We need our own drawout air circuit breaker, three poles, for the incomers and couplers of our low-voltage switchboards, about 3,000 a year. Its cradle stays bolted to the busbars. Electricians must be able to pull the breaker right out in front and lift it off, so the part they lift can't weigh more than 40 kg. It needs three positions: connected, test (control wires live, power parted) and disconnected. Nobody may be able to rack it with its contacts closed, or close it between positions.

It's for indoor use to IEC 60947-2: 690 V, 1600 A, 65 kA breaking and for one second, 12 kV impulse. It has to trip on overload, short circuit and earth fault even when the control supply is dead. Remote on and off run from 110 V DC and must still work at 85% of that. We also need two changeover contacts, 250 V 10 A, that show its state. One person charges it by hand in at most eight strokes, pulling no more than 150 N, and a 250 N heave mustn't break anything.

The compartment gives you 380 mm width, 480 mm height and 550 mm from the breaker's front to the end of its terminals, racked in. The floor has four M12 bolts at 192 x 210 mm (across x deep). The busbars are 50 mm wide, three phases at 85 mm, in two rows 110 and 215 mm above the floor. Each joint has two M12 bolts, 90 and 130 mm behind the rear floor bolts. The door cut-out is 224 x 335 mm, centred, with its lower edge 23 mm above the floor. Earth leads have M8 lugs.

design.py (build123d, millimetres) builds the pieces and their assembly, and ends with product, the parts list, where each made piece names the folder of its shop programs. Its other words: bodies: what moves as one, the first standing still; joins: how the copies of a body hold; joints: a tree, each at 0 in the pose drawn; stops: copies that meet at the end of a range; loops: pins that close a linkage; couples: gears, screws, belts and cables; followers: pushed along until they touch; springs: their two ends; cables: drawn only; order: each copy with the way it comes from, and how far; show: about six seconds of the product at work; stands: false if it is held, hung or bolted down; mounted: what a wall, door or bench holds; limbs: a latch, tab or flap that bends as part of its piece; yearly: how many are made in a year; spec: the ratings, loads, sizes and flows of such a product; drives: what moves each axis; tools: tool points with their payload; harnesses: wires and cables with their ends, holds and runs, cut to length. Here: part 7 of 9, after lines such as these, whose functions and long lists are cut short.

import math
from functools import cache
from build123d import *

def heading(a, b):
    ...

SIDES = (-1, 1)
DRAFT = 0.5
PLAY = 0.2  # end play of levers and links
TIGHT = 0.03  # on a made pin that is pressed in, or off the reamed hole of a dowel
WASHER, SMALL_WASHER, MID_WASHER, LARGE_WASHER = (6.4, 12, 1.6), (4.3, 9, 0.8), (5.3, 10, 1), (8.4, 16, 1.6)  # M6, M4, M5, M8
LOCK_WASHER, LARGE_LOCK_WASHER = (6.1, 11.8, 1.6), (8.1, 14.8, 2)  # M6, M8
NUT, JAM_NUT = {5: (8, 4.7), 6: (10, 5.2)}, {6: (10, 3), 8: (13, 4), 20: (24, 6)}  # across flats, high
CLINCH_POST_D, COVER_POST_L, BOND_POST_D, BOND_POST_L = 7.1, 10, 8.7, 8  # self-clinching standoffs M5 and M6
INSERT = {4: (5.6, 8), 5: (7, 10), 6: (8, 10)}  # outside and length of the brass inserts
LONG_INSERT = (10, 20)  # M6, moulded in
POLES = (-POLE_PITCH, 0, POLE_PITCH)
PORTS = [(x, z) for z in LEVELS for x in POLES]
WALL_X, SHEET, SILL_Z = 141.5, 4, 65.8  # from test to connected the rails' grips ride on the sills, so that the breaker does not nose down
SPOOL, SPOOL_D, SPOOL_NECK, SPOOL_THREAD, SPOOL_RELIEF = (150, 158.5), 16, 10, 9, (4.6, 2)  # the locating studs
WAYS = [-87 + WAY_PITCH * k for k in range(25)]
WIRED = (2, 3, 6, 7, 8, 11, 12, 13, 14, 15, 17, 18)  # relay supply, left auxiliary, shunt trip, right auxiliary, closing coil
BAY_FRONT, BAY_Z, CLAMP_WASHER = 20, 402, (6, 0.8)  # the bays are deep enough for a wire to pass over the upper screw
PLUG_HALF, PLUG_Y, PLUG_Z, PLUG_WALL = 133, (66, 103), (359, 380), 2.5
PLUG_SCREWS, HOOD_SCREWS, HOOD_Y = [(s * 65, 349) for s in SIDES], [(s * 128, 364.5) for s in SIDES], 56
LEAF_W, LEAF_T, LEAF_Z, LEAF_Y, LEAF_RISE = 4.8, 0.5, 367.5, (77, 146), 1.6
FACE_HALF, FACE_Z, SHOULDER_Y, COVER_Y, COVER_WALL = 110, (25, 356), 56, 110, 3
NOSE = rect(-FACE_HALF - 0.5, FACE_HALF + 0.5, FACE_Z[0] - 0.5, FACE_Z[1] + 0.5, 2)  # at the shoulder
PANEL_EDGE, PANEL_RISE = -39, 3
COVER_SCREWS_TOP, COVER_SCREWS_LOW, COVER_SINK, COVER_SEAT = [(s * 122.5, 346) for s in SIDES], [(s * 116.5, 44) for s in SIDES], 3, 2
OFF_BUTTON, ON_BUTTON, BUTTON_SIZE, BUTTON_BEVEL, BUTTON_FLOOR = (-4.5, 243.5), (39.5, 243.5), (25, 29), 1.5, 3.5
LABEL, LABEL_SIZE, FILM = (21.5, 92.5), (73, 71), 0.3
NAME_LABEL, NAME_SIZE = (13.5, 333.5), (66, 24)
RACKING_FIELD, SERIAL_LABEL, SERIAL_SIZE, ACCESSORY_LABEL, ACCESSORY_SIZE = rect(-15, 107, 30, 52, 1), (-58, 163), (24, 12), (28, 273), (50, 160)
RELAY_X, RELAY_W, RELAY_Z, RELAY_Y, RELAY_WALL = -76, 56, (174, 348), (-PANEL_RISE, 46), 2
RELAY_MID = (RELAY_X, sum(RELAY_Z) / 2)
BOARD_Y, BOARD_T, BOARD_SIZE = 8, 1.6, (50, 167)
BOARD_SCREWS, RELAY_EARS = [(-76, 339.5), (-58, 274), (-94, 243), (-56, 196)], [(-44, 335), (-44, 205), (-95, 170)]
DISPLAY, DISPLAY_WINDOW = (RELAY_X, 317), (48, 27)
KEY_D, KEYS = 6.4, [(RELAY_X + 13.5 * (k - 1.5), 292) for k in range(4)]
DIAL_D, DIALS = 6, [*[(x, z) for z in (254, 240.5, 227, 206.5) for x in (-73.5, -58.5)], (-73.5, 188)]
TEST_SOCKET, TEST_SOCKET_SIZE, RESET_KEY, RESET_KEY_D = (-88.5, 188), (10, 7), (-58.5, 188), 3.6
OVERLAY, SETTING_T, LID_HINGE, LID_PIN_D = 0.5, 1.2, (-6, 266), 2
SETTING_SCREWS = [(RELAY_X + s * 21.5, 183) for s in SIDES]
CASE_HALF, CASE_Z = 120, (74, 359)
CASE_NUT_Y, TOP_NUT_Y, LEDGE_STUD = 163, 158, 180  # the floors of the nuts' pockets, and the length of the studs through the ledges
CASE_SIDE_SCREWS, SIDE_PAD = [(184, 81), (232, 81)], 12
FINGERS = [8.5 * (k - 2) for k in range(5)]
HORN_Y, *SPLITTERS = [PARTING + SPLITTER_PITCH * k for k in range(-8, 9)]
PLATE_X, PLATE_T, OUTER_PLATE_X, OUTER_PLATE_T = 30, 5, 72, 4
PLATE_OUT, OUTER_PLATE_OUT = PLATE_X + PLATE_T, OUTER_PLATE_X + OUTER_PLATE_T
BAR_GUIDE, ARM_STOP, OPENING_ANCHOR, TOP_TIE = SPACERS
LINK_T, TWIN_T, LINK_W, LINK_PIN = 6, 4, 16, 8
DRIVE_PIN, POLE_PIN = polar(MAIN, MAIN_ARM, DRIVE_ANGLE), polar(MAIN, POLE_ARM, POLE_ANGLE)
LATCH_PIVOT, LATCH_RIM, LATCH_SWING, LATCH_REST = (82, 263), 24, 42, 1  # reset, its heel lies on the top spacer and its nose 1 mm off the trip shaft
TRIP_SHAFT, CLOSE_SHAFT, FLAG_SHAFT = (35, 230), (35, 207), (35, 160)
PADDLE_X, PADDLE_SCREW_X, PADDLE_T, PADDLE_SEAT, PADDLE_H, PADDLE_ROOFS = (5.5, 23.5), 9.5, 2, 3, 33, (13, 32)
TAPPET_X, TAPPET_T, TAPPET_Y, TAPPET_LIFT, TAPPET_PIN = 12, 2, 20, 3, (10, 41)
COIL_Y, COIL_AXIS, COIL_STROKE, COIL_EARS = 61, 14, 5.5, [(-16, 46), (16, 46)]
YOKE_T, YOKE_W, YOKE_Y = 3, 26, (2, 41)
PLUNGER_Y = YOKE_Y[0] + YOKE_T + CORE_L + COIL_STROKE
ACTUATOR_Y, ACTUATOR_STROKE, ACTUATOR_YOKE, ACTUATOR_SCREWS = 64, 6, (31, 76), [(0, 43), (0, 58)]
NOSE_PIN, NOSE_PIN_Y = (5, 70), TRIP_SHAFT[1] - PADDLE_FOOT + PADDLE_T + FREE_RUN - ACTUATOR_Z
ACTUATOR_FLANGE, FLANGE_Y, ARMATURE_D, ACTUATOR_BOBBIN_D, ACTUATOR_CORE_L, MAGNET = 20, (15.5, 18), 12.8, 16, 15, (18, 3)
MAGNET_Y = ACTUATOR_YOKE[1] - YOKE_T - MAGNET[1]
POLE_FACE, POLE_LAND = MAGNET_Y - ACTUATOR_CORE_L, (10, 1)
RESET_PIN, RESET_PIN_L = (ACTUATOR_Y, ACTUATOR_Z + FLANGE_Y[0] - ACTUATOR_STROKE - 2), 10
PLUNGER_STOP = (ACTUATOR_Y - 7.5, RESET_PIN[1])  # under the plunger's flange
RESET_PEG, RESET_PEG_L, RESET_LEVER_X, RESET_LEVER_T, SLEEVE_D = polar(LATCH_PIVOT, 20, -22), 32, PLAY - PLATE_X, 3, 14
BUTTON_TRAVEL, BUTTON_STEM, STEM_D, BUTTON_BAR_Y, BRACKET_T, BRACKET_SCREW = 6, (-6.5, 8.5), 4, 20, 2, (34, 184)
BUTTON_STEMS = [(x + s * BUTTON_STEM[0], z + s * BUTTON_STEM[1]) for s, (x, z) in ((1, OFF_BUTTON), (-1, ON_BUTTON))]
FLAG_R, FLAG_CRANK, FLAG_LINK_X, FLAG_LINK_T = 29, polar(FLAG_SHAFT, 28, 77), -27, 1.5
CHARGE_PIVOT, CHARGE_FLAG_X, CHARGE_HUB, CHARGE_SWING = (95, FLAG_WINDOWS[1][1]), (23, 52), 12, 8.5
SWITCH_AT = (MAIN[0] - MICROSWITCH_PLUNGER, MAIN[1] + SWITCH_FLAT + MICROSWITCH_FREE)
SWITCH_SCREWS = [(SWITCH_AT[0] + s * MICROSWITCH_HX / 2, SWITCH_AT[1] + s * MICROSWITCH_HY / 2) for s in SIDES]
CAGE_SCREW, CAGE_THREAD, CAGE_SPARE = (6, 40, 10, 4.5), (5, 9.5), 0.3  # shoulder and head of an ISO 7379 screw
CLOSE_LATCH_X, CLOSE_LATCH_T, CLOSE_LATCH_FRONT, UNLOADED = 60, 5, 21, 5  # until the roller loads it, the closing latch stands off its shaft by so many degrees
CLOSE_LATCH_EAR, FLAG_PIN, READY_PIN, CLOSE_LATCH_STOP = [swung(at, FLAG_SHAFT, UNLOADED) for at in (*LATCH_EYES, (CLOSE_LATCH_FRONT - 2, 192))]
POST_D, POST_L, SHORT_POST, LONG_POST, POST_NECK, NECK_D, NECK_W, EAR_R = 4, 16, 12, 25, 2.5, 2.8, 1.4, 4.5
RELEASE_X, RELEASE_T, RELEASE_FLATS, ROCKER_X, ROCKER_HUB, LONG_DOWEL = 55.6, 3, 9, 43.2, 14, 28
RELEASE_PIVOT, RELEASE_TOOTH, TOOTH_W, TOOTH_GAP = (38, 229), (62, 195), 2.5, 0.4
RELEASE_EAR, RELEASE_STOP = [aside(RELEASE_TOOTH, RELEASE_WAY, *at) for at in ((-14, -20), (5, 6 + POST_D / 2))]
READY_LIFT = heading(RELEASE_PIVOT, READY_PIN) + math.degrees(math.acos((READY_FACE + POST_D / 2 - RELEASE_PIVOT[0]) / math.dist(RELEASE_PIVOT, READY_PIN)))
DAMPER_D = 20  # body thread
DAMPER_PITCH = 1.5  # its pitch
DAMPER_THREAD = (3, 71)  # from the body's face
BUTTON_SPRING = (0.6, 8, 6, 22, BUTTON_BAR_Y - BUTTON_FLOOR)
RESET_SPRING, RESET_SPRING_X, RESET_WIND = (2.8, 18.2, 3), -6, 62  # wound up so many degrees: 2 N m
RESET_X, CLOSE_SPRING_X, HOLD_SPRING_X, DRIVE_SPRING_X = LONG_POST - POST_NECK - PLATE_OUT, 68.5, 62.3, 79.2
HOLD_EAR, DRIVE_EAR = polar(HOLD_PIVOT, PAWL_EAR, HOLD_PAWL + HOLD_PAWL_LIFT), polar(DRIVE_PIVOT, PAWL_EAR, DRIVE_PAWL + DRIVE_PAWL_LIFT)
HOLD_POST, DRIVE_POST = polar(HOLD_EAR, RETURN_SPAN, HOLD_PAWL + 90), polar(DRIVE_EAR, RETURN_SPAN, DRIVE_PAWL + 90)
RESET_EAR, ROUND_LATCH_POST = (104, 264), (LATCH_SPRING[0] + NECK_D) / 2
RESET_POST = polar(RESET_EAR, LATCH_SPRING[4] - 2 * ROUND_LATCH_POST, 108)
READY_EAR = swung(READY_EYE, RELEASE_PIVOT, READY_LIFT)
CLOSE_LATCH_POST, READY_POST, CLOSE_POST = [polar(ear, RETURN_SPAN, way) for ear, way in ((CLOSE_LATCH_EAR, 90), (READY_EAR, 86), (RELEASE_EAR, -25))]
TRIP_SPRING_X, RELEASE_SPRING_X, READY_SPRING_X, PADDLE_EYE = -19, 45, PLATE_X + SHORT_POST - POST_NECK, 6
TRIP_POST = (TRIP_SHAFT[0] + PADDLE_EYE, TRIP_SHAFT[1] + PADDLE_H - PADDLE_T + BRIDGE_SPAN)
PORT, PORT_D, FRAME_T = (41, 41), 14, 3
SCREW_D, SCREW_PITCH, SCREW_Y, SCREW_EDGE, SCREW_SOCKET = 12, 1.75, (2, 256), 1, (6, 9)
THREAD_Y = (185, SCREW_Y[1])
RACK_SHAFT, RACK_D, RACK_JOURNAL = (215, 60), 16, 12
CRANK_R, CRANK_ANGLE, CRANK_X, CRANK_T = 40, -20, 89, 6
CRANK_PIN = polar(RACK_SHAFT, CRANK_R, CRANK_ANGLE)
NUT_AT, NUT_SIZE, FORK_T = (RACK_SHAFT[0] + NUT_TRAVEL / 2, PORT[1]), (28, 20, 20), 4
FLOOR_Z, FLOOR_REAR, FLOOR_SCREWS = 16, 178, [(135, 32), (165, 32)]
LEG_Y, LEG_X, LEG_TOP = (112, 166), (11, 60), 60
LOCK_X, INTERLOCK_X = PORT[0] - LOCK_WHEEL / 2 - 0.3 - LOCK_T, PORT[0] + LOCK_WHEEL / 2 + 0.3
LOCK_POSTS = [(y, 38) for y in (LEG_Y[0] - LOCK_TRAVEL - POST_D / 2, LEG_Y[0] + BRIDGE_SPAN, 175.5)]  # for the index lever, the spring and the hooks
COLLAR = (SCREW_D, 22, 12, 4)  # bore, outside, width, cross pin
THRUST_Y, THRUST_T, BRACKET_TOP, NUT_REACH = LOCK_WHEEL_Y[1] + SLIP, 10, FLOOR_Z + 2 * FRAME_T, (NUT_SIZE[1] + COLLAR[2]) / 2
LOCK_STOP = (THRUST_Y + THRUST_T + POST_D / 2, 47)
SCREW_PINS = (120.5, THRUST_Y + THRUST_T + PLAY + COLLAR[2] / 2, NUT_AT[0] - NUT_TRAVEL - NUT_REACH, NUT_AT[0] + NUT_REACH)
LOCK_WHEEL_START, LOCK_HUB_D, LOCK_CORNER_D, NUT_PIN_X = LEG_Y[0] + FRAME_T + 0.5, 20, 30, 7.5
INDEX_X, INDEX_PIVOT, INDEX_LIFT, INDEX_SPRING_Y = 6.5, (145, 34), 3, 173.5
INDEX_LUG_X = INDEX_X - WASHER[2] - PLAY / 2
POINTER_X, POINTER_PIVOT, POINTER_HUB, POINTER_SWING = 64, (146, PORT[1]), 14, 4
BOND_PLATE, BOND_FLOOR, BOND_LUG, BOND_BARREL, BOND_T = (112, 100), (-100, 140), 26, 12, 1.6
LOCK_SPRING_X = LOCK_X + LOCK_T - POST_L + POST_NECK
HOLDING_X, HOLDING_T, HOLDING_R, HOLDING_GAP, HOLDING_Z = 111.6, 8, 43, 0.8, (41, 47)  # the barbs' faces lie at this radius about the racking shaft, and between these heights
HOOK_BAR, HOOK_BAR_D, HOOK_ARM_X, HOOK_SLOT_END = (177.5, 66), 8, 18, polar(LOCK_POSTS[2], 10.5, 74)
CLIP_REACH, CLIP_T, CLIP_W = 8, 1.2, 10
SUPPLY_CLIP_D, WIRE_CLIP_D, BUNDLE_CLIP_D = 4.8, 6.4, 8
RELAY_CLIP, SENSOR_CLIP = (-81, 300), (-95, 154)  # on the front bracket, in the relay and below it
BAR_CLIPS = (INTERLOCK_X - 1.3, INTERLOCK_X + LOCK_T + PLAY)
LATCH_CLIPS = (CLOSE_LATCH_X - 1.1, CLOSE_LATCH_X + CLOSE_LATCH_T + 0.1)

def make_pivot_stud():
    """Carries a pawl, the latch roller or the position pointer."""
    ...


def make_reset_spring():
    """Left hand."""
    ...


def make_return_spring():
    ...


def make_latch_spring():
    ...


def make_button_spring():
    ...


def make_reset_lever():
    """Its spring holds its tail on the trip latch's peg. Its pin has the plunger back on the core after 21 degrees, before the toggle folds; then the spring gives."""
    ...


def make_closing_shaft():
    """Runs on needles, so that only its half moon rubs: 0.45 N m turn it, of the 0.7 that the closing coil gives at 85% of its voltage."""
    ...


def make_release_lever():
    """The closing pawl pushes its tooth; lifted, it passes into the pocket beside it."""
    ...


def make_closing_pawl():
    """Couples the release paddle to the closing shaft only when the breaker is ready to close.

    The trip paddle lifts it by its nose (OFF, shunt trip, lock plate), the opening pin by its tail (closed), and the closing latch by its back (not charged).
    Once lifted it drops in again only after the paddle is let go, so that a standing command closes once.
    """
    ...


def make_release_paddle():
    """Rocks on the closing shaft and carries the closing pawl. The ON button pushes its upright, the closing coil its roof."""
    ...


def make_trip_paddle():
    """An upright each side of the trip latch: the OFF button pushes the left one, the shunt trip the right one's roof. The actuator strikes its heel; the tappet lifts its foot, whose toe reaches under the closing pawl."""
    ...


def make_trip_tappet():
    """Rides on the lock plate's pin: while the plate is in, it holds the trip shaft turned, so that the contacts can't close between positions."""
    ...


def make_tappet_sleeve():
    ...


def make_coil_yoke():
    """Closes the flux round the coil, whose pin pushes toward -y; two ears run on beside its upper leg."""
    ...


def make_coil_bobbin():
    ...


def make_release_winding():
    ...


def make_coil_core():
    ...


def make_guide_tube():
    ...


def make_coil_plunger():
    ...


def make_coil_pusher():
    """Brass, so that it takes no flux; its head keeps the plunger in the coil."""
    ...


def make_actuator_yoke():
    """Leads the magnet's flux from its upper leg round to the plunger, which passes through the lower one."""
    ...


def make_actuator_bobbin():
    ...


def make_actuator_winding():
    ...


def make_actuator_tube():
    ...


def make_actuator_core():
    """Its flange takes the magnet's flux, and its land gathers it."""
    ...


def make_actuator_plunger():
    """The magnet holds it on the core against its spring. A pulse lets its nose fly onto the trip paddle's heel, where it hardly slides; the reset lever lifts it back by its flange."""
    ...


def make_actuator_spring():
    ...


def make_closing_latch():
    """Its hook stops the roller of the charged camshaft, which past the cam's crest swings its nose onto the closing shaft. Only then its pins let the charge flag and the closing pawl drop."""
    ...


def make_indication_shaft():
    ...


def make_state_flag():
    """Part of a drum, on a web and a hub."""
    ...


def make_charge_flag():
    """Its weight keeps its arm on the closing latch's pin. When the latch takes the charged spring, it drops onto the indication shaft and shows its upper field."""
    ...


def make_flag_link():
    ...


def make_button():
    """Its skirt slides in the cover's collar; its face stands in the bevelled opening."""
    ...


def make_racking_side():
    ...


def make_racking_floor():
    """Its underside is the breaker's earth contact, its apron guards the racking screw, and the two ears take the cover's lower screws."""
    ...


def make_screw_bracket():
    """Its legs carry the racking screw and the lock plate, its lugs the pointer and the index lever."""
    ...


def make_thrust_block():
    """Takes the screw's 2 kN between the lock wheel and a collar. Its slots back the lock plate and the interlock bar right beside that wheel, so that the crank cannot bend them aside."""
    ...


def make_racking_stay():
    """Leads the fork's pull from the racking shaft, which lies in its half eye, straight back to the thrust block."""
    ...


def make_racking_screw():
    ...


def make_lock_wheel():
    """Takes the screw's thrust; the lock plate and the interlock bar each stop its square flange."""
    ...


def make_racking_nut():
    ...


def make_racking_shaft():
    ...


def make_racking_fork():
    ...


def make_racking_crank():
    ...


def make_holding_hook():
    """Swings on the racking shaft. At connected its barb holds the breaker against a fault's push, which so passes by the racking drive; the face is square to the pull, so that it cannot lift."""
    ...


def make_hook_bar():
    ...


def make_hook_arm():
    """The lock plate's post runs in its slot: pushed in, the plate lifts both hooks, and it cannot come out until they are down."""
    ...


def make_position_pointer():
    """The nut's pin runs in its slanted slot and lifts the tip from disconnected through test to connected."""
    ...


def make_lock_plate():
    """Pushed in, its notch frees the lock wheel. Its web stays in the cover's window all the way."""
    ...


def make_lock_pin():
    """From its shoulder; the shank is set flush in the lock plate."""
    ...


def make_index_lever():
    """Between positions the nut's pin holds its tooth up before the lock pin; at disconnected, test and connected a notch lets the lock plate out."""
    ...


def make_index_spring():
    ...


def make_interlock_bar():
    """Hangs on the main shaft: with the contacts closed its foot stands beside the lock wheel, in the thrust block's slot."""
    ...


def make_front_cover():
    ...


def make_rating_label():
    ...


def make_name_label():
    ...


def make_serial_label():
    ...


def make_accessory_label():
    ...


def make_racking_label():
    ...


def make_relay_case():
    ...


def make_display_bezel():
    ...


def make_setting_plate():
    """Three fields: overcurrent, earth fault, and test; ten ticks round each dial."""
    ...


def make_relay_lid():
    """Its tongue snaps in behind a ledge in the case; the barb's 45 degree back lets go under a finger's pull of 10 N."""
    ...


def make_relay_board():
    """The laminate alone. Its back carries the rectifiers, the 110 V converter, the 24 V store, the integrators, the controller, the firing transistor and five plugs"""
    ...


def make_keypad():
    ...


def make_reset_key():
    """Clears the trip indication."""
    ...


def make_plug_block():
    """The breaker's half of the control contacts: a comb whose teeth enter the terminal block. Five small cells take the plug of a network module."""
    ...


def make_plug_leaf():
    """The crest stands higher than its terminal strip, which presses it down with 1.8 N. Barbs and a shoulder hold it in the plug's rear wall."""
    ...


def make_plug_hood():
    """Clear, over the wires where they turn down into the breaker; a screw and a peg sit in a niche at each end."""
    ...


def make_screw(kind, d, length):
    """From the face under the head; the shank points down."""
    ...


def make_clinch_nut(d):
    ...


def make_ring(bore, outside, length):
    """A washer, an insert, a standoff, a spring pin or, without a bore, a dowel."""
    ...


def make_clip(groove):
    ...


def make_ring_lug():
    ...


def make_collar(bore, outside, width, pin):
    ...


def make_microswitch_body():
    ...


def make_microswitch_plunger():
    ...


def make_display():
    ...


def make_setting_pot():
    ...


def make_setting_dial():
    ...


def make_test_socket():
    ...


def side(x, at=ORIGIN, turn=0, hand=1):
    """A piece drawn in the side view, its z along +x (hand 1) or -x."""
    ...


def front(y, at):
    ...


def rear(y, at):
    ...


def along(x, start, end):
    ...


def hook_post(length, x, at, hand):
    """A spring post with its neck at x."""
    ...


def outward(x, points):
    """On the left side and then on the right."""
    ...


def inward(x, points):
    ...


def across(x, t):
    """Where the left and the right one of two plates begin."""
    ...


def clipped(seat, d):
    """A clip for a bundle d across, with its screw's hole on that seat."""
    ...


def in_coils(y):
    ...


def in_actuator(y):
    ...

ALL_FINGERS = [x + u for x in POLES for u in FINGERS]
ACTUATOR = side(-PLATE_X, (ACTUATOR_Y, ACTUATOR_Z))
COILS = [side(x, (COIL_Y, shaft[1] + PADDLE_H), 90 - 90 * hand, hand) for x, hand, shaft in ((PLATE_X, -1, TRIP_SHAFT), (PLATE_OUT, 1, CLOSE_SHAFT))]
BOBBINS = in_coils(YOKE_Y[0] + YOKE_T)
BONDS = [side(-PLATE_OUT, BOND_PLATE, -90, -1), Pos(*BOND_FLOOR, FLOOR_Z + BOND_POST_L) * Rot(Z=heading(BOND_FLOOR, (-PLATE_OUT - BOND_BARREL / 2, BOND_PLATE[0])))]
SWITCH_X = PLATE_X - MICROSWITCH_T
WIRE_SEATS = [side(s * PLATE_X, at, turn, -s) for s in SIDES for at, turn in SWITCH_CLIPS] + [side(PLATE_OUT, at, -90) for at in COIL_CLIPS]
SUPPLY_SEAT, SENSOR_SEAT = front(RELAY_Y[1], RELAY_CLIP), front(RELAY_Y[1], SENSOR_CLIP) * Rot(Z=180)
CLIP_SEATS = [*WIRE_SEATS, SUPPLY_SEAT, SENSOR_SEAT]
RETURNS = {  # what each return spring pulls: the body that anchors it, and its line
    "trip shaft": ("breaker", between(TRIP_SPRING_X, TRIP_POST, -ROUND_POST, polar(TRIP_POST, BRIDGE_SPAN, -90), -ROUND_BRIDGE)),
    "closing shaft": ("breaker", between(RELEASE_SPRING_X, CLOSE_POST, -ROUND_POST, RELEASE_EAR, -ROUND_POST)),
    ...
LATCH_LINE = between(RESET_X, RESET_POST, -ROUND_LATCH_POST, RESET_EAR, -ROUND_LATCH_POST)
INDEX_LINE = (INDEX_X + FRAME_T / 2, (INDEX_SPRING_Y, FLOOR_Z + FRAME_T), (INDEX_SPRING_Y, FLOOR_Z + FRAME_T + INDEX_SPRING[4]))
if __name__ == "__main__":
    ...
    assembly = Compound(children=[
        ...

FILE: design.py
        side(0, CLOSE_SHAFT) * make_closing_shaft(),  # Closing shaft-1
        Pos(0, *TRIP_SHAFT) * make_trip_paddle(),  # Trip paddle-1
        side(0, CLOSE_SHAFT) * make_release_paddle(),  # Release paddle-1
        side(RELEASE_X, CLOSE_SHAFT) * make_release_lever(),  # Release lever-1
        side(RELEASE_X + RELEASE_T, RELEASE_STOP, hand=-1) * make_ring(0, POST_D, LONG_DOWEL),  # Release stop-1
        side(RELEASE_X, RELEASE_PIVOT, READY_LIFT) * make_closing_pawl(),  # Closing pawl-1
        side(TAPPET_X, FLAG_SHAFT) * make_trip_tappet(),  # Trip tappet-1
        side(PLATE_X, FLAG_SHAFT, hand=-1) * make_tappet_sleeve(),  # Tappet sleeve-1
        *[front(TRIP_SHAFT[0] - PADDLE_SEAT - PADDLE_T, (s * PADDLE_SCREW_X, TRIP_SHAFT[1])) * make_screw("ISO7045", 4, 8) for s in SIDES],  # Paddle screw
        side(CLOSE_LATCH_X, FLAG_SHAFT, UNLOADED) * make_closing_latch(),  # Closing latch-1
        side(PLATE_OUT + 0.5, FLAG_PIN) * make_ring(2.4, POST_D, LONG_DOWEL),  # Flag pin-1
        side(CLOSE_LATCH_X + CLOSE_LATCH_T, READY_PIN, hand=-1) * make_ring(2.4, POST_D, RESET_PIN_L),  # Ready pin-1
        *[side(x, FLAG_SHAFT) * make_clip(8) for x in LATCH_CLIPS],  # Latch clip
        *[hook_post(POST_L, *seat) for seat in ((TRIP_SPRING_X, TRIP_POST, 1), (RELEASE_SPRING_X, CLOSE_POST, 1), (HOLD_SPRING_X, HOLD_POST, -1), (RESET_X, RESET_EAR, -1), (RELEASE_SPRING_X, RELEASE_EAR, -1))],  # Spring post
        *[hook_post(SHORT_POST, x, ear, -1) for x, ear in ((HOLD_SPRING_X, HOLD_EAR), (DRIVE_SPRING_X, DRIVE_EAR))],  # Pawl post
        hook_post(SHORT_POST, READY_SPRING_X, READY_POST, 1),  # Pawl post-3
        *[hook_post(SHORT_POST, CLOSE_SPRING_X, *seat) for seat in ((CLOSE_LATCH_POST, -1), (CLOSE_LATCH_EAR, 1))],  # Latch post
        *[hook_post(LONG_POST, *seat) for seat in ((RESET_X, RESET_POST, 1), (DRIVE_SPRING_X, DRIVE_POST, -1), (READY_SPRING_X, READY_EAR, -1))],  # Long post
        side(OUTER_PLATE_OUT, CLOSE_LATCH_STOP, hand=-1) * make_ring(0, POST_D, POST_L),  # Latch stop-1
        *[along(*line) * Rot(0, 0, 90) * make_return_spring() for _, line in RETURNS.values()],  # Return spring
        along(*LATCH_LINE) * Rot(0, 0, 90) * make_latch_spring(),  # Latch spring-1
        *[p * make_coil_yoke() for p in COILS],  # Coil yoke
        *[p * make_coil_core() for p in in_coils(YOKE_Y[0] + YOKE_T)],  # Coil core
        *[p * make_guide_tube() for p in in_coils(YOKE_Y[0] + YOKE_T)],  # Guide tube
        *[p * make_coil_bobbin() for p in BOBBINS],  # Coil bobbin
        *[p * make_release_winding() for p in BOBBINS],  # Release winding
        *[p * make_coil_plunger() for p in in_coils(PLUNGER_Y)],  # Coil plunger
        *[p * make_coil_pusher() for p in in_coils(0)],  # Coil pusher
        *[p * Pos(*ear, YOKE_T) * make_screw("ISO4017", 4, 8) for p in COILS for ear in COIL_EARS],  # Coil screw
        ACTUATOR * make_actuator_yoke(),  # Actuator yoke-1
        in_actuator(ACTUATOR_YOKE[0]) * make_actuator_tube(),  # Actuator tube-1
        in_actuator(ACTUATOR_YOKE[0] + YOKE_T) * make_actuator_bobbin(),  # Actuator bobbin-1
        in_actuator(ACTUATOR_YOKE[0] + YOKE_T) * make_actuator_winding(),  # Actuator winding-1
        in_actuator(MAGNET_Y) * make_ring(0, *MAGNET),  # Actuator magnet-1
        in_actuator(POLE_FACE) * make_actuator_core(),  # Actuator core-1
        in_actuator(0) * make_actuator_plunger(),  # Actuator plunger-1
        in_actuator(NOSE_PIN_Y) * make_ring(0, *NOSE_PIN),  # Actuator nose-1
        in_actuator(FLANGE_Y[1]) * make_actuator_spring(),  # Actuator spring-1
        *[ACTUATOR * Pos(*at, -PLATE_T) * Rot(X=180) * make_screw("ISO7045", 3, 8) for at in ACTUATOR_SCREWS],  # Actuator screw
        side(RESET_LEVER_X, LATCH_PIVOT) * make_reset_lever(),  # Reset lever-1
        side(RESET_LEVER_X, RESET_PIN) * make_ring(2.4, POST_D, RESET_PIN_L),  # Reset pin-1
        side(-PLATE_OUT, PLUNGER_STOP) * make_ring(0, POST_D, POST_L),  # Plunger stop-1
        side(LINK_T / 2, RESET_PEG, hand=-1) * make_ring(2.4, POST_D, RESET_PEG_L),  # Reset peg-1
        side(RESET_SPRING_X, LATCH_PIVOT) * make_reset_spring(),  # Reset spring-1
        *[side(x, SWITCH_AT, hand=-1) * make_microswitch_body() for x in (-SWITCH_X, PLATE_X)],  # Auxiliary switch
        *[side(x, SWITCH_AT, hand=-1) * make_microswitch_plunger() for x in (-SWITCH_X, PLATE_X)],  # Switch plunger
        *[p * make_screw("ISO4762", 3, 14) for p in inward(SWITCH_X, SWITCH_SCREWS)],  # Switch screw
        *[clipped(p, WIRE_CLIP_D) for p in WIRE_SEATS],  # Wire clip
        clipped(SUPPLY_SEAT, SUPPLY_CLIP_D),  # Supply clip-1
        *[p * Pos(0, 0, 2 * CLIP_T + PLAY) * make_ring(*SMALL_WASHER) for p in CLIP_SEATS],  # Wire clip washer
        *[p * Pos(0, 0, 2 * CLIP_T + PLAY + SMALL_WASHER[2]) * make_screw("ISO7045", 4, 8) for p in CLIP_SEATS],  # Wire clip screw
        *[rear(RELAY_Y[1] + BRACKET_T, at) * make_clinch_nut(4) for at in (RELAY_CLIP, SENSOR_CLIP)],  # Wire clip nut
        side(0, FLAG_SHAFT) * make_indication_shaft(),  # Indication shaft-1
        side(0, FLAG_SHAFT) * make_state_flag(),  # State flag-1
        side(0, CHARGE_PIVOT) * make_charge_flag(),  # Charge flag-1
        side(FLAG_LINK_X, DRIVE_PIN, heading(DRIVE_PIN, FLAG_CRANK)) * make_flag_link(),  # Flag link-1
        Pos(OFF_BUTTON[0], 0, OFF_BUTTON[1]) * make_button(),  # Off button-1
        Pos(ON_BUTTON[0], 0, ON_BUTTON[1]) * Rot(Y=180) * make_button(),  # On button-1
        *[rear(BUTTON_BAR_Y - BUTTON_SPRING[4], at) * make_button_spring() for at in (OFF_BUTTON, ON_BUTTON)],  # Button spring
        *[rear(BUTTON_BAR_Y + BRACKET_T, at) * make_ring(STEM_D - 2 * TIGHT, 9.7, 1.3) for at in BUTTON_STEMS],  # Button retainer

        *[side(x, RACK_SHAFT) * make_racking_side() for x in across(CASE_HALF, SHEET)],  # Racking side
        Location() * make_racking_floor(),  # Racking floor-1
        *[p * make_ring(*SMALL_WASHER) for p in inward(CASE_HALF - FRAME_T, FLOOR_SCREWS)],  # Floor washer
        *[p * make_screw("ISO4017", 4, 8) for p in inward(CASE_HALF - FRAME_T - SMALL_WASHER[2], FLOOR_SCREWS)],  # Floor screw
        *[front(COVER_Y + FRAME_T, at) * make_ring(5, CLINCH_POST_D, COVER_POST_L) for at in COVER_SCREWS_LOW],  # Cover standoff
        Pos(*BOND_FLOOR, FLOOR_Z) * make_ring(6, BOND_POST_D, BOND_POST_L),  # Earth standoff-1
        *[p * make_ring(6, *INSERT[6]) for p in inward(CASE_HALF, CASE_SIDE_SCREWS)],  # Side insert
        *[p * make_screw("ISO7380", 6, 12) for p in outward(CASE_HALF + SHEET, CASE_SIDE_SCREWS)],  # Side screw
        *[p * make_ring_lug() for p in BONDS],  # Earth lug
        *[p * Pos(0, 0, BOND_T) * make_ring(*LOCK_WASHER) for p in BONDS],  # Earth lock washer
        *[p * Pos(0, 0, BOND_T + LOCK_WASHER[2]) * make_screw("ISO7380", 6, 8) for p in BONDS],  # Earth screw
        Location() * make_screw_bracket(),  # Screw bracket-1
        front(THRUST_Y + THRUST_T, PORT) * make_thrust_block(),  # Thrust block-1
        side(LEG_X[1], RACK_SHAFT) * make_racking_stay(),  # Racking stay-1
        rear(SCREW_Y[0], PORT) * make_racking_screw(),  # Racking screw-1
        rear(LOCK_WHEEL_START, PORT) * make_lock_wheel(),  # Lock wheel-1
        *[rear(y, PORT) * make_collar(*COLLAR) for y in SCREW_PINS[1:]],  # Thrust collar
        *[Pos(PORT[0], y, PORT[1] - 10) * make_ring(2.4, 4, 20) for y in SCREW_PINS],  # Collar pin
        Pos(PORT[0], *NUT_AT) * make_racking_nut(),  # Racking nut-1
        side(PORT[0] + NUT_PIN_X, NUT_AT) * make_ring(0, 6, 20),  # Nut pin-1
        side(PORT[0] - NUT_PIN_X, NUT_AT, hand=-1) * make_ring(0, 6, 28),  # Index pin-1
        side(INDEX_X, INDEX_PIVOT) * make_index_lever(),  # Index lever-1

        *[side(x, INDEX_PIVOT) * make_ring(*WASHER) for x in (INDEX_LUG_X, INDEX_X + FRAME_T + PLAY / 2)],  # Index washer
        side(INDEX_LUG_X, INDEX_PIVOT) * make_pivot_stud(),  # Pivot stud-5
        side(PLATE_OUT, CHARGE_PIVOT) * make_pivot_stud(),  # Pivot stud-6
        side(RELEASE_X, RELEASE_PIVOT, hand=-1) * make_pivot_stud(),  # Pivot stud-7
        along(*INDEX_LINE) * make_index_spring(),  # Index spring-1
        side(0, RACK_SHAFT) * make_racking_shaft(),  # Racking shaft-1
        *[side(PORT[0] + u, RACK_SHAFT, heading(RACK_SHAFT, NUT_AT)) * make_racking_fork() for u in across(NUT_SIZE[0] / 2 + PLAY, FORK_T)],  # Racking fork
        *[side(x, RACK_SHAFT, CRANK_ANGLE) * make_racking_crank() for x in across(CRANK_X, CRANK_T)],  # Racking crank
        *[p * make_ring(0, 12, 20) for p in outward(CRANK_X, [CRANK_PIN])],  # Crank pin
        *[side(x, RACK_SHAFT) * make_holding_hook() for x in across(HOLDING_X, HOLDING_T)],  # Holding hook
        side(0, HOOK_BAR) * make_hook_bar(),  # Hook bar-1
        side(HOOK_ARM_X, HOOK_BAR) * make_hook_arm(),  # Hook arm-1
        side(POINTER_X, POINTER_PIVOT) * make_position_pointer(),  # Position pointer-1
        Pos(LOCK_X, 0) * make_lock_plate(),  # Lock plate-1
        *[side(LOCK_X, at, hand=-1) * make_lock_pin() for at in (LOCK_POSTS[0], TAPPET_PIN)],  # Lock pin
        *[hook_post(POST_L, LOCK_SPRING_X, at, -1) for at in (*LOCK_POSTS[1:], LOCK_STOP)],  # Lock post
        side(INTERLOCK_X, DRIVE_PIN, heading(DRIVE_PIN, BAR_GUIDE)) * make_interlock_bar(),  # Interlock bar-1
        *[side(x, BAR_GUIDE, 90) * make_clip(9) for x in BAR_CLIPS],  # Bar clip

        Location() * make_front_cover(),  # Front cover-1
        *[rear(COVER_Y, at) * make_ring(5, *INSERT[5]) for at in COVER_SCREWS_TOP + PLUG_SCREWS],  # Cover insert
        *[front(SHOULDER_Y + COVER_SINK, at) * make_screw("ISO7045", 5, 60) for at in COVER_SCREWS_TOP],  # Cover screw
        *[front(SHOULDER_Y + COVER_SINK, at) * make_screw("ISO7045", 5, 50) for at in COVER_SCREWS_LOW],  # Lower cover screw
        front(FILM, LABEL) * make_rating_label(),  # Rating label-1
        front(FILM, PORT) * make_racking_label(),  # Racking label-1
        front(0, NAME_LABEL) * make_name_label(),  # Name label-1
        front(-PANEL_RISE, SERIAL_LABEL) * make_serial_label(),  # Serial label-1
        Pos(NOSE[0][0], SHOULDER_Y) * Rot(Z=DRAFT) * Pos(0, -SHOULDER_Y) * side(0, ACCESSORY_LABEL, hand=-1) * make_accessory_label(),  # Accessory label-1
        Location() * make_relay_case(),  # Relay case-1
        *[front(RELAY_Y[1] - RELAY_WALL, at) * make_screw("ISO7380", 3, 6) for at in RELAY_EARS],  # Relay screw
        *[rear(RELAY_Y[1] + BRACKET_T, at) * make_clinch_nut(3) for at in RELAY_EARS],  # Relay nut
        front(RELAY_Y[0], DISPLAY) * make_display_bezel(),  # Display bezel-1
        front(RELAY_Y[0], RELAY_MID) * make_setting_plate(),  # Setting plate-1
        *[front(RELAY_Y[0] - SETTING_T, at) * make_screw("TAPPING", 2.2, 6.5) for at in SETTING_SCREWS],  # Setting screw
        Location() * make_relay_lid(),  # Relay lid-1
        *[side(RELAY_X + s * 19.5, LID_HINGE, hand=s) * make_ring(1.6, LID_PIN_D, 8) for s in SIDES],  # Lid pin
        front(BOARD_Y + BOARD_T, RELAY_MID) * make_relay_board(),  # Relay board-1
        *[rear(BOARD_Y + BOARD_T, at) * make_screw("TAPPING", 2.9, 9.5) for at in BOARD_SCREWS],  # Board screw
        front(BOARD_Y, DISPLAY) * make_display(),  # Display-1
        front(BOARD_Y, (RELAY_X, KEYS[0][1])) * make_keypad(),  # Keypad-1
        front(BOARD_Y, RESET_KEY) * make_reset_key(),  # Reset key-1
        *[front(BOARD_Y, at) * make_setting_pot() for at in DIALS],  # Setting pot
        *[front(BOARD_Y, at) * make_setting_dial() for at in DIALS],  # Setting dial
        front(BOARD_Y, TEST_SOCKET) * make_test_socket(),  # Test socket-1
        Location() * make_plug_block(),  # Plug block-1
        *[front(PLUG_Y[1] - 3, at) * make_screw("ISO7045", 5, 20) for at in PLUG_SCREWS],  # Plug screw
        *[Pos(WAYS[k], 0, LEAF_Z) * make_plug_leaf() for k in WIRED],  # Plug leaf
        Location() * make_plug_hood(),  # Plug hood-1
        *[front(PLUG_Y[0] - 2, at) * make_screw("TAPPING", 2.9, 9.5) for at in HOOD_SCREWS],  # Hood screw
    ])

# ---------------------------------------------------------------- pieces


def made(material, finish, *names, **more):
    return {name: {"folder": name.lower().replace(" ", "_"), "material": material, "finish": finish, **more} for name in names}


def bought(kind, *names, **more):
    return {name: {"bought": kind, "finish": ZINC, **more} for name in names}


def thread(male, d, pitch, start, end):
    return {"male": male, "d": d, "pitch": pitch, "from": list(start), "to": list(end)}


def lot(name, size, k=0):
    """The k-th lot of so many copies."""
    return [f"{name}-{k * size + n + 1}" for n in range(size)]


def nth(k, *names):
    return [f"{name}-{k + 1}" for name in names]


def first(*names):
    return nth(0, *names)


STEEL, BAR_STEEL, HARD_STEEL, SHAFT_STEEL = "mild steel S235", "free-cutting steel 11SMnPb30", "case-hardening steel 16MnCr5", "alloy steel 42CrMo4"
PALE, ZINC, BLACKENED, SILVER = "#d4d4d1 paint", "zinc steel", "blackened steel", "silver"
IVORY, GREY, BLACK, RED = "#dfdedb plastic", "#8f8f8e plastic", "#161616 plastic", "#a8433c plastic"

PIECES = {
    **made(STEEL, PALE, "Base pan", "Left wall", "Right wall", "Rear beam", "Bridge", "Hook plate", "Rail strip", "Rail tie", "Hold down", "Left rail", "Right rail"),
    **made("structural steel S355", PALE, "Outer rail", "Anchor plate"),
    **made("cold-heading steel C10C", ZINC, "Rail stud", "Rail pin", "Lock pin", set=True),
    **made(STEEL, ZINC, "Side lug", "Left plate", "Right plate", "Racking floor", "Screw bracket", "Damper block", "Hook bar", "Hook arm"),
    **made(STEEL, "#858584 paint", "Racking side"),
    **made("structural steel S355", ZINC, "Main shaft", "Shaft lever", "Racking shaft", "Racking fork", "Racking crank", "Left charge arm", "Right charge arm", "Index lever",
           "Outer plate", "Handle lever", "Thrust block", "Racking stay", "Reset lever", "Lock plate", "Interlock bar", "Damper lever", "Bearing cap", "End bearing", "Holding hook",
           "Release lever", "Closing pawl", "Trip paddle"),
    **made("steel DC01", ZINC, "Front bracket", "Trip tappet", "Coil yoke", "Actuator yoke", "Flag link"),
    **made("steel DC01", "nickel", "Arc runner", "Arc horn", "Splitter plate"),
    **made("stainless steel 304", "stainless steel", "Cluster cheek", "Spring bar", "Carrier plate"),
    **made("brass C360", "brass", "Cheek bush"),
    **made("stainless spring steel 301", "stainless steel", "Cluster spring", flexible=True),
    **made("stainless spring steel 301", "stainless steel", "Rail catch"),
    **made(HARD_STEEL, BLACKENED, "Charging cam", "Ratchet wheel", "Pawl", "Trip latch", "Closing latch", "Toggle link", "Drive link", "Cam roller", "Latch roller",
           "Spring roller", "Spring head", "Trip shaft", "Closing shaft", "Rail roller", "Slide roller", "Brake cam", "Brake lever"),
    **made(SHAFT_STEEL, BLACKENED, "Camshaft", "Frame pin", "Pivot stud", "Link pin", "Drive pin", "Opening pin", "Indication shaft"),
    **made(SHAFT_STEEL, BLACKENED, "Roller stud", "Handle stop", set=True),
    **made(BAR_STEEL, ZINC, "Latch sleeve", "Spring foot", "Lock wheel", "Coil core", "Coil plunger", "Actuator core", "Actuator plunger", "Brake post"),
    **made(BAR_STEEL, ZINC, "Spacer", threads=[thread(False, 6, 1, (0, 0, s * PLATE_X), (0, 0, s * (PLATE_X - 16))) for s in SIDES]),
    **made(BAR_STEEL, ZINC, "Standoff", threads=[thread(True, 6, 1, (0, 0, PLATE_X - 10), (0, 0, PLATE_OUT)), thread(False, 6, 1, (0, 0, OUTER_PLATE_X), (0, 0, OUTER_PLATE_X - 12))]),
    **made(BAR_STEEL, ZINC, "Locating stud", threads=[thread(True, 6, 1, (0, 0, CASE_HALF - SPOOL_THREAD), (0, 0, CASE_HALF))]),
    **made(SHAFT_STEEL, BLACKENED, "Racking screw", threads=[thread(True, SCREW_D, SCREW_PITCH, *[(0, 0, y - SCREW_Y[0]) for y in THREAD_Y])]),
    **made("phosphor bronze", "bronze", "Racking nut", threads=[thread(False, SCREW_D, SCREW_PITCH, (0, -NUT_SIZE[1] / 2, 0), (0, NUT_SIZE[1] / 2, 0))]),
    **made("sintered bronze", "bronze", "Bearing half", "Wheel sleeve"),
    **made("phosphor bronze", SILVER, "Plug leaf"),
    **made("copper CuCr1Zr", SILVER, "Earth spring"),
    **made("copper ETP", SILVER, "Terminal", "Cluster finger", "Stab", "Contact block", "Conductor block", "Contact finger"),
    **made("brass C260", "nickel", "Terminal strip"),
    **made("brass C260", "brass", "Guide tube", "Actuator tube", "Coil pusher", "Tappet sleeve"),
    **made("copper winding", "copper", "Actuator winding", "Release winding", "Supply winding", "Measuring winding"),
    **made("PBT-GF30 V0", BLACK, "Coil bobbin", "Actuator bobbin", "Supply bobbin", "Sensor housing"),
    **made("electrical steel M400-50A", "steel", "Sensor core"),
    **made("cast epoxy", "#6b4423 plastic", "Sensor potting"),
    **made("silver contact AgNi", SILVER, "Fixed contact", "Contact tip"),
    **made("tungsten-copper contact", "bronze", "Arcing pad", "Arcing tip"),
    **made("spring steel", BLACKENED, "Closing spring", "Opening spring", "Contact spring", "Return spring", "Button spring", "Handle spring", "Index spring", "Actuator spring", "Reset spring",
           "Latch spring"),
    **made("BMC", "#a3a3a2 plastic", "Front case", "Rear case", "Chute shell"),
    **made("BMC", BLACK, "Rear base", "Contact carrier", "Measuring former"),
    **made("G10 laminate", "#b9b98a plastic", "Pole link"),
    **made("GPO-3 laminate", "#8a3b32 plastic", "Chute liner", "Vent plate", "Link shutter"),
    **made("PC-ABS V0", IVORY, "Front cover", "Relay case"),
    **made("PC-ABS V0", RED, "Off button", folder="button"),
    **made("PC-ABS V0", "#2f7a5b plastic", "On button", folder="button"),
    **made("PA6-GF30 V0", IVORY, "Terminal block", "Marker plate"),
    **made("PA6-GF30 V0", GREY, "Handle grip", "Release paddle"),
    **made("PA6-GF30 V0", "#b4b4b2 plastic", "Plug block"),
    **made("PA6-GF30 V0", RED, "State flag"),
    **made("PA6-GF30 V0", "white plastic", "Charge flag", "Position pointer"),
    **made("PC V0", "clear", "Terminal guard", "Relay lid", "Plug hood"),
    **made("PC", "#a9a9a6 plastic", "Display bezel"),
    **made("PC", "#bdbdbb plastic", "Setting plate"),
    **made("PET", "#c6c6c4 plastic", "Rating label", "Serial label", "Cradle label"),
    **made("PET", "#dadad7 plastic", "Racking label", "Accessory label", "Name label"),
    **made("silicone", "black rubber", "Keypad"),
    **made("silicone", "white plastic", "Reset key"),
    **made("FR4", "green plastic", "Relay board", "Pulse board"),
    **bought("ISO10642 M4x8", "Wall screw"),
    **bought("ISO10642 M6x16", "Damper screw"),
    **bought("ISO7380 M6x12", "Base screw", "Outer plate screw", "Side screw"),
    **bought("ISO7380 M6x16", "Pan screw"),
    **bought("ISO7380 M6x8", "Earth spring screw", "Earth screw"),
    **bought("ISO7380 M8x10", "Rail stop"),
    **bought("ISO7380 M3x4", "Catch screw"),
    **bought("ISO7380 M3x6", "Relay screw"),
    **bought("ISO4762 M3x14", "Switch screw"),
    **bought("ISO4762 M5x120", "Top bolt"),
    **bought("ISO4762 M6x14", "Mechanism bolt"),
    **bought("ISO4762 M6x16", "Left plate screw", "Right plate screw"),
    **bought("ISO4762 M6x25", "Conductor bolt"),
    **bought("ISO4762 M6x30", "End bolt"),
    **bought("ISO4762 M6x60", "Case bolt"),
    **bought("ISO4762 M6x120", "Bearing bolt"),
    **bought(f"ROD M6x{LEDGE_STUD}", "Ledge stud"),
    **bought("ISO7045 M3x8", "Actuator screw"),
    **bought("ISO7045 M4x6", "Bracket screw"),
    **bought("ISO7045 M4x8", "Paddle screw", "Wire clip screw"),
    **bought("ISO7045 M4x10", "Runner screw", "Sensor screw"),
    **bought("ISO7045 M5x16", "Chute screw"),
    **bought("ISO7045 M5x20", "Plug screw"),
    **bought("ISO7045 M5x50", "Lower cover screw"),
    **bought("ISO7045 M5x60", "Cover screw"),
    **bought("TAPPING 2.2x6.5", "Setting screw"),
    **bought("TAPPING 2.9x9.5", "Guard screw", "Board screw", "Hood screw", "Pulse board screw"),
    **bought("TAPPING 3.5x9.5", "Clip screw"),
    **bought("TAPPING 4.2x16", "Block screw"),
    **bought("ISO4017 M4x8", "Floor screw", "Coil screw"),
    **bought("ISO4017 M5x10", "Cheek screw"),
    **bought("ISO4017 M8x20", "Earth bolt"),
    **bought("ISO4032 M5", "Top nut"),
    **bought("ISO4032 M6", "Case nut"),
    **bought("ISO4035 M6", "Pan nut"),
    **bought("ISO4035 M8", "Earth nut"),
    **bought("CLINCH M3", "Relay nut"),
    **bought("CLINCH M4", "Wire clip nut"),
    **bought("STANDOFF M6x8", "Earth standoff"),
    **bought("STANDOFF M5x10", "Cover standoff"),
    **bought("ISO7089 M8", "Earth washer"),
    **bought("ISO7089 M4", "Wire clip washer", "Floor washer"),
    **bought("ISO7089 M5", "Top washer"),
    **bought("ISO7089 M6", "Case washer", "Ledge washer", "Conductor washer", "Bearing washer", "Index washer", "Earth spring washer"),
    **bought("ISO2338 4x16", "Latch stop", "Plunger stop"),
    **bought("ISO2338 4x28", "Release stop"),
    **bought("ISO2338 5x70", "Actuator nose"),
    **bought("ISO2338 6x20", "Nut pin"),
    **bought("ISO2338 6x28", "Index pin"),
    **bought("ISO2338 8x14", "Toggle pin"),
    **bought("ISO2338 8x55", "Tie pin"),
    **bought("ISO2338 10x45", "Push pin", "Head pin"),
    **bought("ISO2338 10x55", "Carrier pin"),
    **bought("ISO2338 12x20", "Crank pin"),
    **bought("DIN6799 6", "Link pin clip", "Drive pin clip", "Opening pin clip"),
    **bought("DIN6799 8", "Latch clip", "Brake clip"),
    **bought("DIN6799 9", "Bar clip"),
    **bought("DIN6799 12", "Camshaft clip"),
    **bought("hardened dowel pin 10 m6 x 55, steel, ISO 8734", "Finger pin", material="hardened steel", finish="bright steel", grams=34),
    **bought("hardened dowel pin 16 m6 x 55, steel, ISO 8734", "Eye pin", material="hardened steel", finish="bright steel", grams=87),
    **bought("industrial shock absorber M20 x 1.5, stroke 12.5, 41 N m", "Damper body", material="steel", finish=BLACKENED, grams=133,
             threads=[thread(True, DAMPER_D, DAMPER_PITCH, *[(0, 0, -z) for z in DAMPER_THREAD])]),
    **bought("industrial shock absorber M20 x 1.5, stroke 12.5, 41 N m", "Damper rod", material="hardened steel", finish="chrome", grams=16.4),
    **bought("lock nut M20 x 1.5, 24 across flats, 6 high", "Damper nut", material="steel", finish=BLACKENED, grams=10,
             threads=[thread(False, DAMPER_D, DAMPER_PITCH, (0, 0, 0), (0, 0, JAM_NUT[DAMPER_D][1]))]),
    **bought("knurled and grooved mould-in brass insert M6, 10 x 20", "End insert", material="brass", finish="brass", grams=8.5,
             threads=[thread(False, 6, 1, (0, 0, 0), (0, 0, LONG_INSERT[1]))]),
    **bought("hexagon socket shoulder screw ISO 7379, 6 x 40, M5", "Cage screw", material="steel", finish=BLACKENED, grams=12.5,
             threads=[thread(True, CAGE_THREAD[0], 0.8, (0, 0, 0), (0, 0, -CAGE_THREAD[1]))]),
    **bought("terminal screw M3 x 6 with captive square clamp washer", "Terminal screw", material="steel", grams=0.8,
             threads=[thread(True, 3, 0.5, (0, 0, 0), (0, 0, CLAMP_WASHER[1] - 6))]),
    **bought("knurled press-in brass insert M4 for thermosets", "Sensor insert", material="brass", finish="brass", grams=0.9,
             threads=[thread(False, 4, 0.7, (0, 0, 0), (0, 0, INSERT[4][1]))]),
    **bought("knurled press-in brass insert M5 for thermosets", "Chute insert", "Cover insert", material="brass", finish="brass", grams=1.8,
             threads=[thread(False, 5, 0.8, (0, 0, 0), (0, 0, INSERT[5][1]))]),
    **bought("knurled press-in brass insert M6 for thermosets", "Base insert", "Shutter insert", "Mechanism insert", "Side insert", "Stud insert", material="brass", finish="brass", grams=2.2,
             threads=[thread(False, 6, 1, (0, 0, 0), (0, 0, INSERT[6][1]))]),
    **bought("slotted spring pin ISO 8752 4 x 20, heavy duty", "Collar pin", material="spring steel", finish=BLACKENED, grams=1.2),
    **bought("slotted spring pin ISO 8752 4 x 22, heavy duty", "Grip pin", material="spring steel", finish=BLACKENED, grams=1.3),
    **bought("slotted spring pin ISO 8752 4 x 10, heavy duty", "Reset pin", "Ready pin", material="spring steel", finish=BLACKENED, grams=0.6),
    **bought("slotted spring pin ISO 8752 4 x 32, heavy duty", "Reset peg", material="spring steel", finish=BLACKENED, grams=1.9),
    **bought("slotted spring pin ISO 8752 4 x 28, heavy duty", "Flag pin", material="spring steel", finish=BLACKENED, grams=1.7),
    **bought("slotted spring pin ISO 13337 2 x 8, light duty", "Lid pin", material="stainless steel", finish="stainless steel", grams=0.07),
    **bought("slotted spring pin ISO 8752 4 x 45, stainless", "Cluster pin", material="stainless steel", finish="stainless steel", grams=2.7),
    **bought("slotted spring pin ISO 13337 3 x 6, light duty", "Chute pin", material="stainless steel", finish="stainless steel", grams=0.15),
    **bought("disc spring DIN 2093 A, 12.5 x 6.2 x 0.7, 660 N", "Conical washer", material="spring steel", finish=BLACKENED, grams=0.5),
    **bought("nylon P-clip 4 mm, 10 wide, M4, black", "Lead clip", material="PA6", finish=BLACK, grams=0.55, flexible=True),
    **bought("nylon P-clip 4.8 mm, 10 wide, M4, black", "Supply clip", material="PA6", finish=BLACK, grams=0.6, flexible=True),
    **bought("nylon P-clip 6.4 mm, 10 wide, M4, black", "Wire clip", material="PA6", finish=BLACK, grams=0.65, flexible=True),
    **bought("nylon P-clip 8 mm, 10 wide, M4, black", "Bundle clip", material="PA6", finish=BLACK, grams=0.75, flexible=True),
    **bought("grooved pin with neck DIN 1469 4 x 16", "Spring post", "Lock post", material="steel", grams=1.5),
    **bought("grooved pin with neck DIN 1469 4 x 12", "Pawl post", "Latch post", material="steel", grams=1.1),
    **bought("grooved pin with neck DIN 1469 4 x 25", "Long post", material="steel", grams=2.4),
    **bought("crimped ring lug DIN 46234 6-35", "Earth lug", material="copper", grams=9.7),
    **bought("spring lock washer M6, DIN 127 B, 6.1 x 11.8 x 1.6", "Earth lock washer", "Earth spring lock washer", material="spring steel", grams=0.8),
    **bought("spring lock washer M8, DIN 127 B, 8.1 x 14.8 x 2", "Earth bolt washer", material="spring steel", grams=1.6),
    **bought("push-on retaining washer for a 4 mm shaft", "Button retainer", material="spring steel", finish=BLACKENED, grams=0.3),
    **bought("flanged composite bush 18 x 20 x 12, flange 26", "Camshaft bush", "End bush", material="steel", finish="bronze", grams=7),
    **bought("shaft collar DIN 705 B 12, for a cross pin", "Thrust collar", material="steel", grams=24),
    **bought("drawn cup needle bearing HK0808, 8 x 12 x 8", "Needle cup", material="case-hardened sheet steel", finish="bright steel", grams=1.49),
    **bought("drawn cup needle bearing HK0808, 8 x 12 x 8", "Needle cage", material="bearing steel 100Cr6 needles in a steel cage", finish="bright steel", grams=1.22),
    **bought("disc magnet 18 x 3, NdFeB N48SH, nickel plated", "Actuator magnet", material="magnet NdFeB", finish="nickel", grams=5.7),
    **bought("rubber grommet for a 20 mm hole, 20 x 15, 2 mm panel", "Grommet", material="rubber", finish="black rubber", grams=2, flexible=True),
    **bought("push-in rubber grommet for a 16 mm hole, 16 x 11, 5 mm panel", "Plate grommet", material="rubber", finish="black rubber", grams=1.5, flexible=True),
    **bought("snap-action microswitch V3, plunger, 10 A 250 V, tabs 4.8", "Auxiliary switch", material="PBT", finish=BLACK, grams=6.1),
    **bought("snap-action microswitch V3, plunger, 10 A 250 V, tabs 4.8", "Switch plunger", material="PBT", finish=RED, grams=0.1),
    **bought("graphic LCD module 128 x 64 with backlight, 50 x 32, 3.3 V 0.2 W", "Display", material="glass", finish="#a3c276 plastic", grams=20),
    **bought("surface-mount potentiometer 10 x 10, 100k, ten detents, slotted spindle", "Setting pot", material="PBT", finish=BLACK, grams=0.7),
    **bought("surface-mount potentiometer 10 x 10, 100k, ten detents, slotted spindle", "Setting dial", material="PBT", finish=BLACK, grams=0.3),
    **bought("shrouded board header 2 x 3, pitch 2", "Test socket", material="PBT", finish=BLACK, grams=0.8)}

# ---------------------------------------------------------------- bodies and joins
THREE, SIX, FIFTEEN = range(len(POLES)), range(len(PORTS)), range(len(ALL_FINGERS))
RELEASES = ("shunt trip", "closing coil")
TIPS = [tip for k in THREE for tip in (*lot("Contact tip", 2, 2 * k), *nth(k, "Arcing tip"), *lot("Contact tip", 2, 2 * k + 1))]  # finger by finger
PADS = [pad for k in THREE for pad in (*nth(2 * k, "Fixed contact") * 2, *nth(k, "Arcing pad"), *nth(2 * k + 1, "Fixed contact") * 2)]
WINDINGS = lot("Release winding", 2)
CHARGE_ARMS = first("Left charge arm", "Right charge arm")
LABELS = first("Rating label", "Racking label", "Serial label", "Name label", "Accessory label")
BUTTONS = (("off button", OFF_BUTTON), ("on button", ON_BUTTON))
CLIP_FASTENERS = ("Wire clip washer", "Wire clip screw")
PLATE_PINS = ("Tie pin", "Eye pin", "Finger pin")
DAMPER_NAMES = ("opening damper", "camshaft damper")
FIXED_IN_BREAKER = {  # by the number of copies
    1: ("Left rail", "Right rail", "Front case", "Rear case", "Left plate", "Right plate", "Outer plate", "Front bracket", "Right plate screw", "Bracket screw", "Handle stop", "Handle spring",
        "Opening spring", "Latch stop", "Indication shaft", "Racking floor", "Screw bracket", "Front cover", "Rating label", "Racking label", "Serial label", "Accessory label", "Relay case",
        "Display bezel", "Setting plate", "Relay board", "Display", "Keypad", "Reset key", "Test socket", "Plug block", "Plug hood", "Pivot stud", "Spring foot", "Cage screw", "Plunger stop", "Index spring", "Lead clip",
        "Grommet", "Latch post", "Long post", "Thrust block", "Racking stay", "Supply clip", "Earth standoff", "Name label", "Brake post", "Brake clip", "Release stop", "Tappet sleeve", "Latch spring",
        *[f"Actuator {name}" for name in ("yoke", "tube", "bobbin", "winding", "magnet", "core", "spring")]),
    2: ("Outer plate screw", "Latch sleeve", "Camshaft bush", "Latch clip", "Auxiliary switch", "Button spring", "Racking side", "Bar clip", "Lid pin", "Plug screw", "Hood screw",
        "Earth lug", "Earth lock washer", "Earth screw", "Index washer", "Wire clip nut", "Plate grommet", "Coil yoke", "Coil core", "Guide tube", "Coil bobbin", "Release winding", "Actuator screw",
        "Bearing cap", "End bearing", "End bush", "Ledge stud", "Top bolt", "Top washer", "Top nut", "Damper block", "Damper body", "Damper nut",
        "Cover screw", "Lower cover screw", "Cover standoff", "Stud insert", "Locating stud", "Pulse board", "Setting screw", "Clip screw", "Bundle clip"),
    3: ("Contact block", "Conductor block", "Arcing pad", "Arc runner", "Arc horn", "Runner screw", "Chute shell", "Vent plate", "Standoff",
        "Sensor housing", "Sensor potting", "Measuring former", "Measuring winding", "Relay screw", "Relay nut", "Spring post"),
    4: ("Rail pin", "Slide roller", "Pulse board screw", "Spacer", "Left plate screw", "Mechanism bolt", "Bearing half", "Bearing washer", "Bearing bolt", "Return spring", "Switch screw", "Coil screw",
        "Floor screw", "Floor washer", "Side insert", "Side screw", "Cover insert", "Board screw", "Needle cup", "Needle cage", "Mechanism insert", "End insert", "End bolt", "Ledge washer"),
    6: ("Case washer", "Case bolt", "Stab", "Chute liner", "Sensor insert", "Sensor screw", "Sensor core", "Supply bobbin", "Supply winding", "Wire clip",
        "Fixed contact", "Chute insert", "Chute screw"),
    5: ("Frame pin", "Damper screw"), 10: ("Case nut",), 9: ("Setting pot",), 12: ("Conductor washer", "Conical washer", "Conductor bolt", "Plug leaf", "Chute pin"),
    len(CLIP_SEATS): CLIP_FASTENERS, len(POLES) * len(SPLITTERS): ("Splitter plate",)}

# The inner rails count with the breaker, which only rests on them and lifts off
# Rollers and needle cages turn, and the stabs spread the cluster fingers against their combs: each counts with what carries it
BODIES = {
    "cradle": first("Base pan"),
    "outer rails": lot("Outer rail", 2) + lot("Rail strip", 2) + lot("Hold down", 2) + first("Rail tie"),
    "breaker": [copy for count, names in FIXED_IN_BREAKER.items() for name in names for copy in lot(name, count)] + ["Pivot stud-4", "Pivot stud-5", "Pivot stud-6", "Pawl post-3", "Return spring-6", "Return spring-7"],
    **{f"carrier {k + 1}": nth(k, "Contact carrier", "Carrier pin", *PLATE_PINS) + lot("Carrier plate", 2, k) + lot("Contact spring", len(FINGERS), k) for k in THREE},
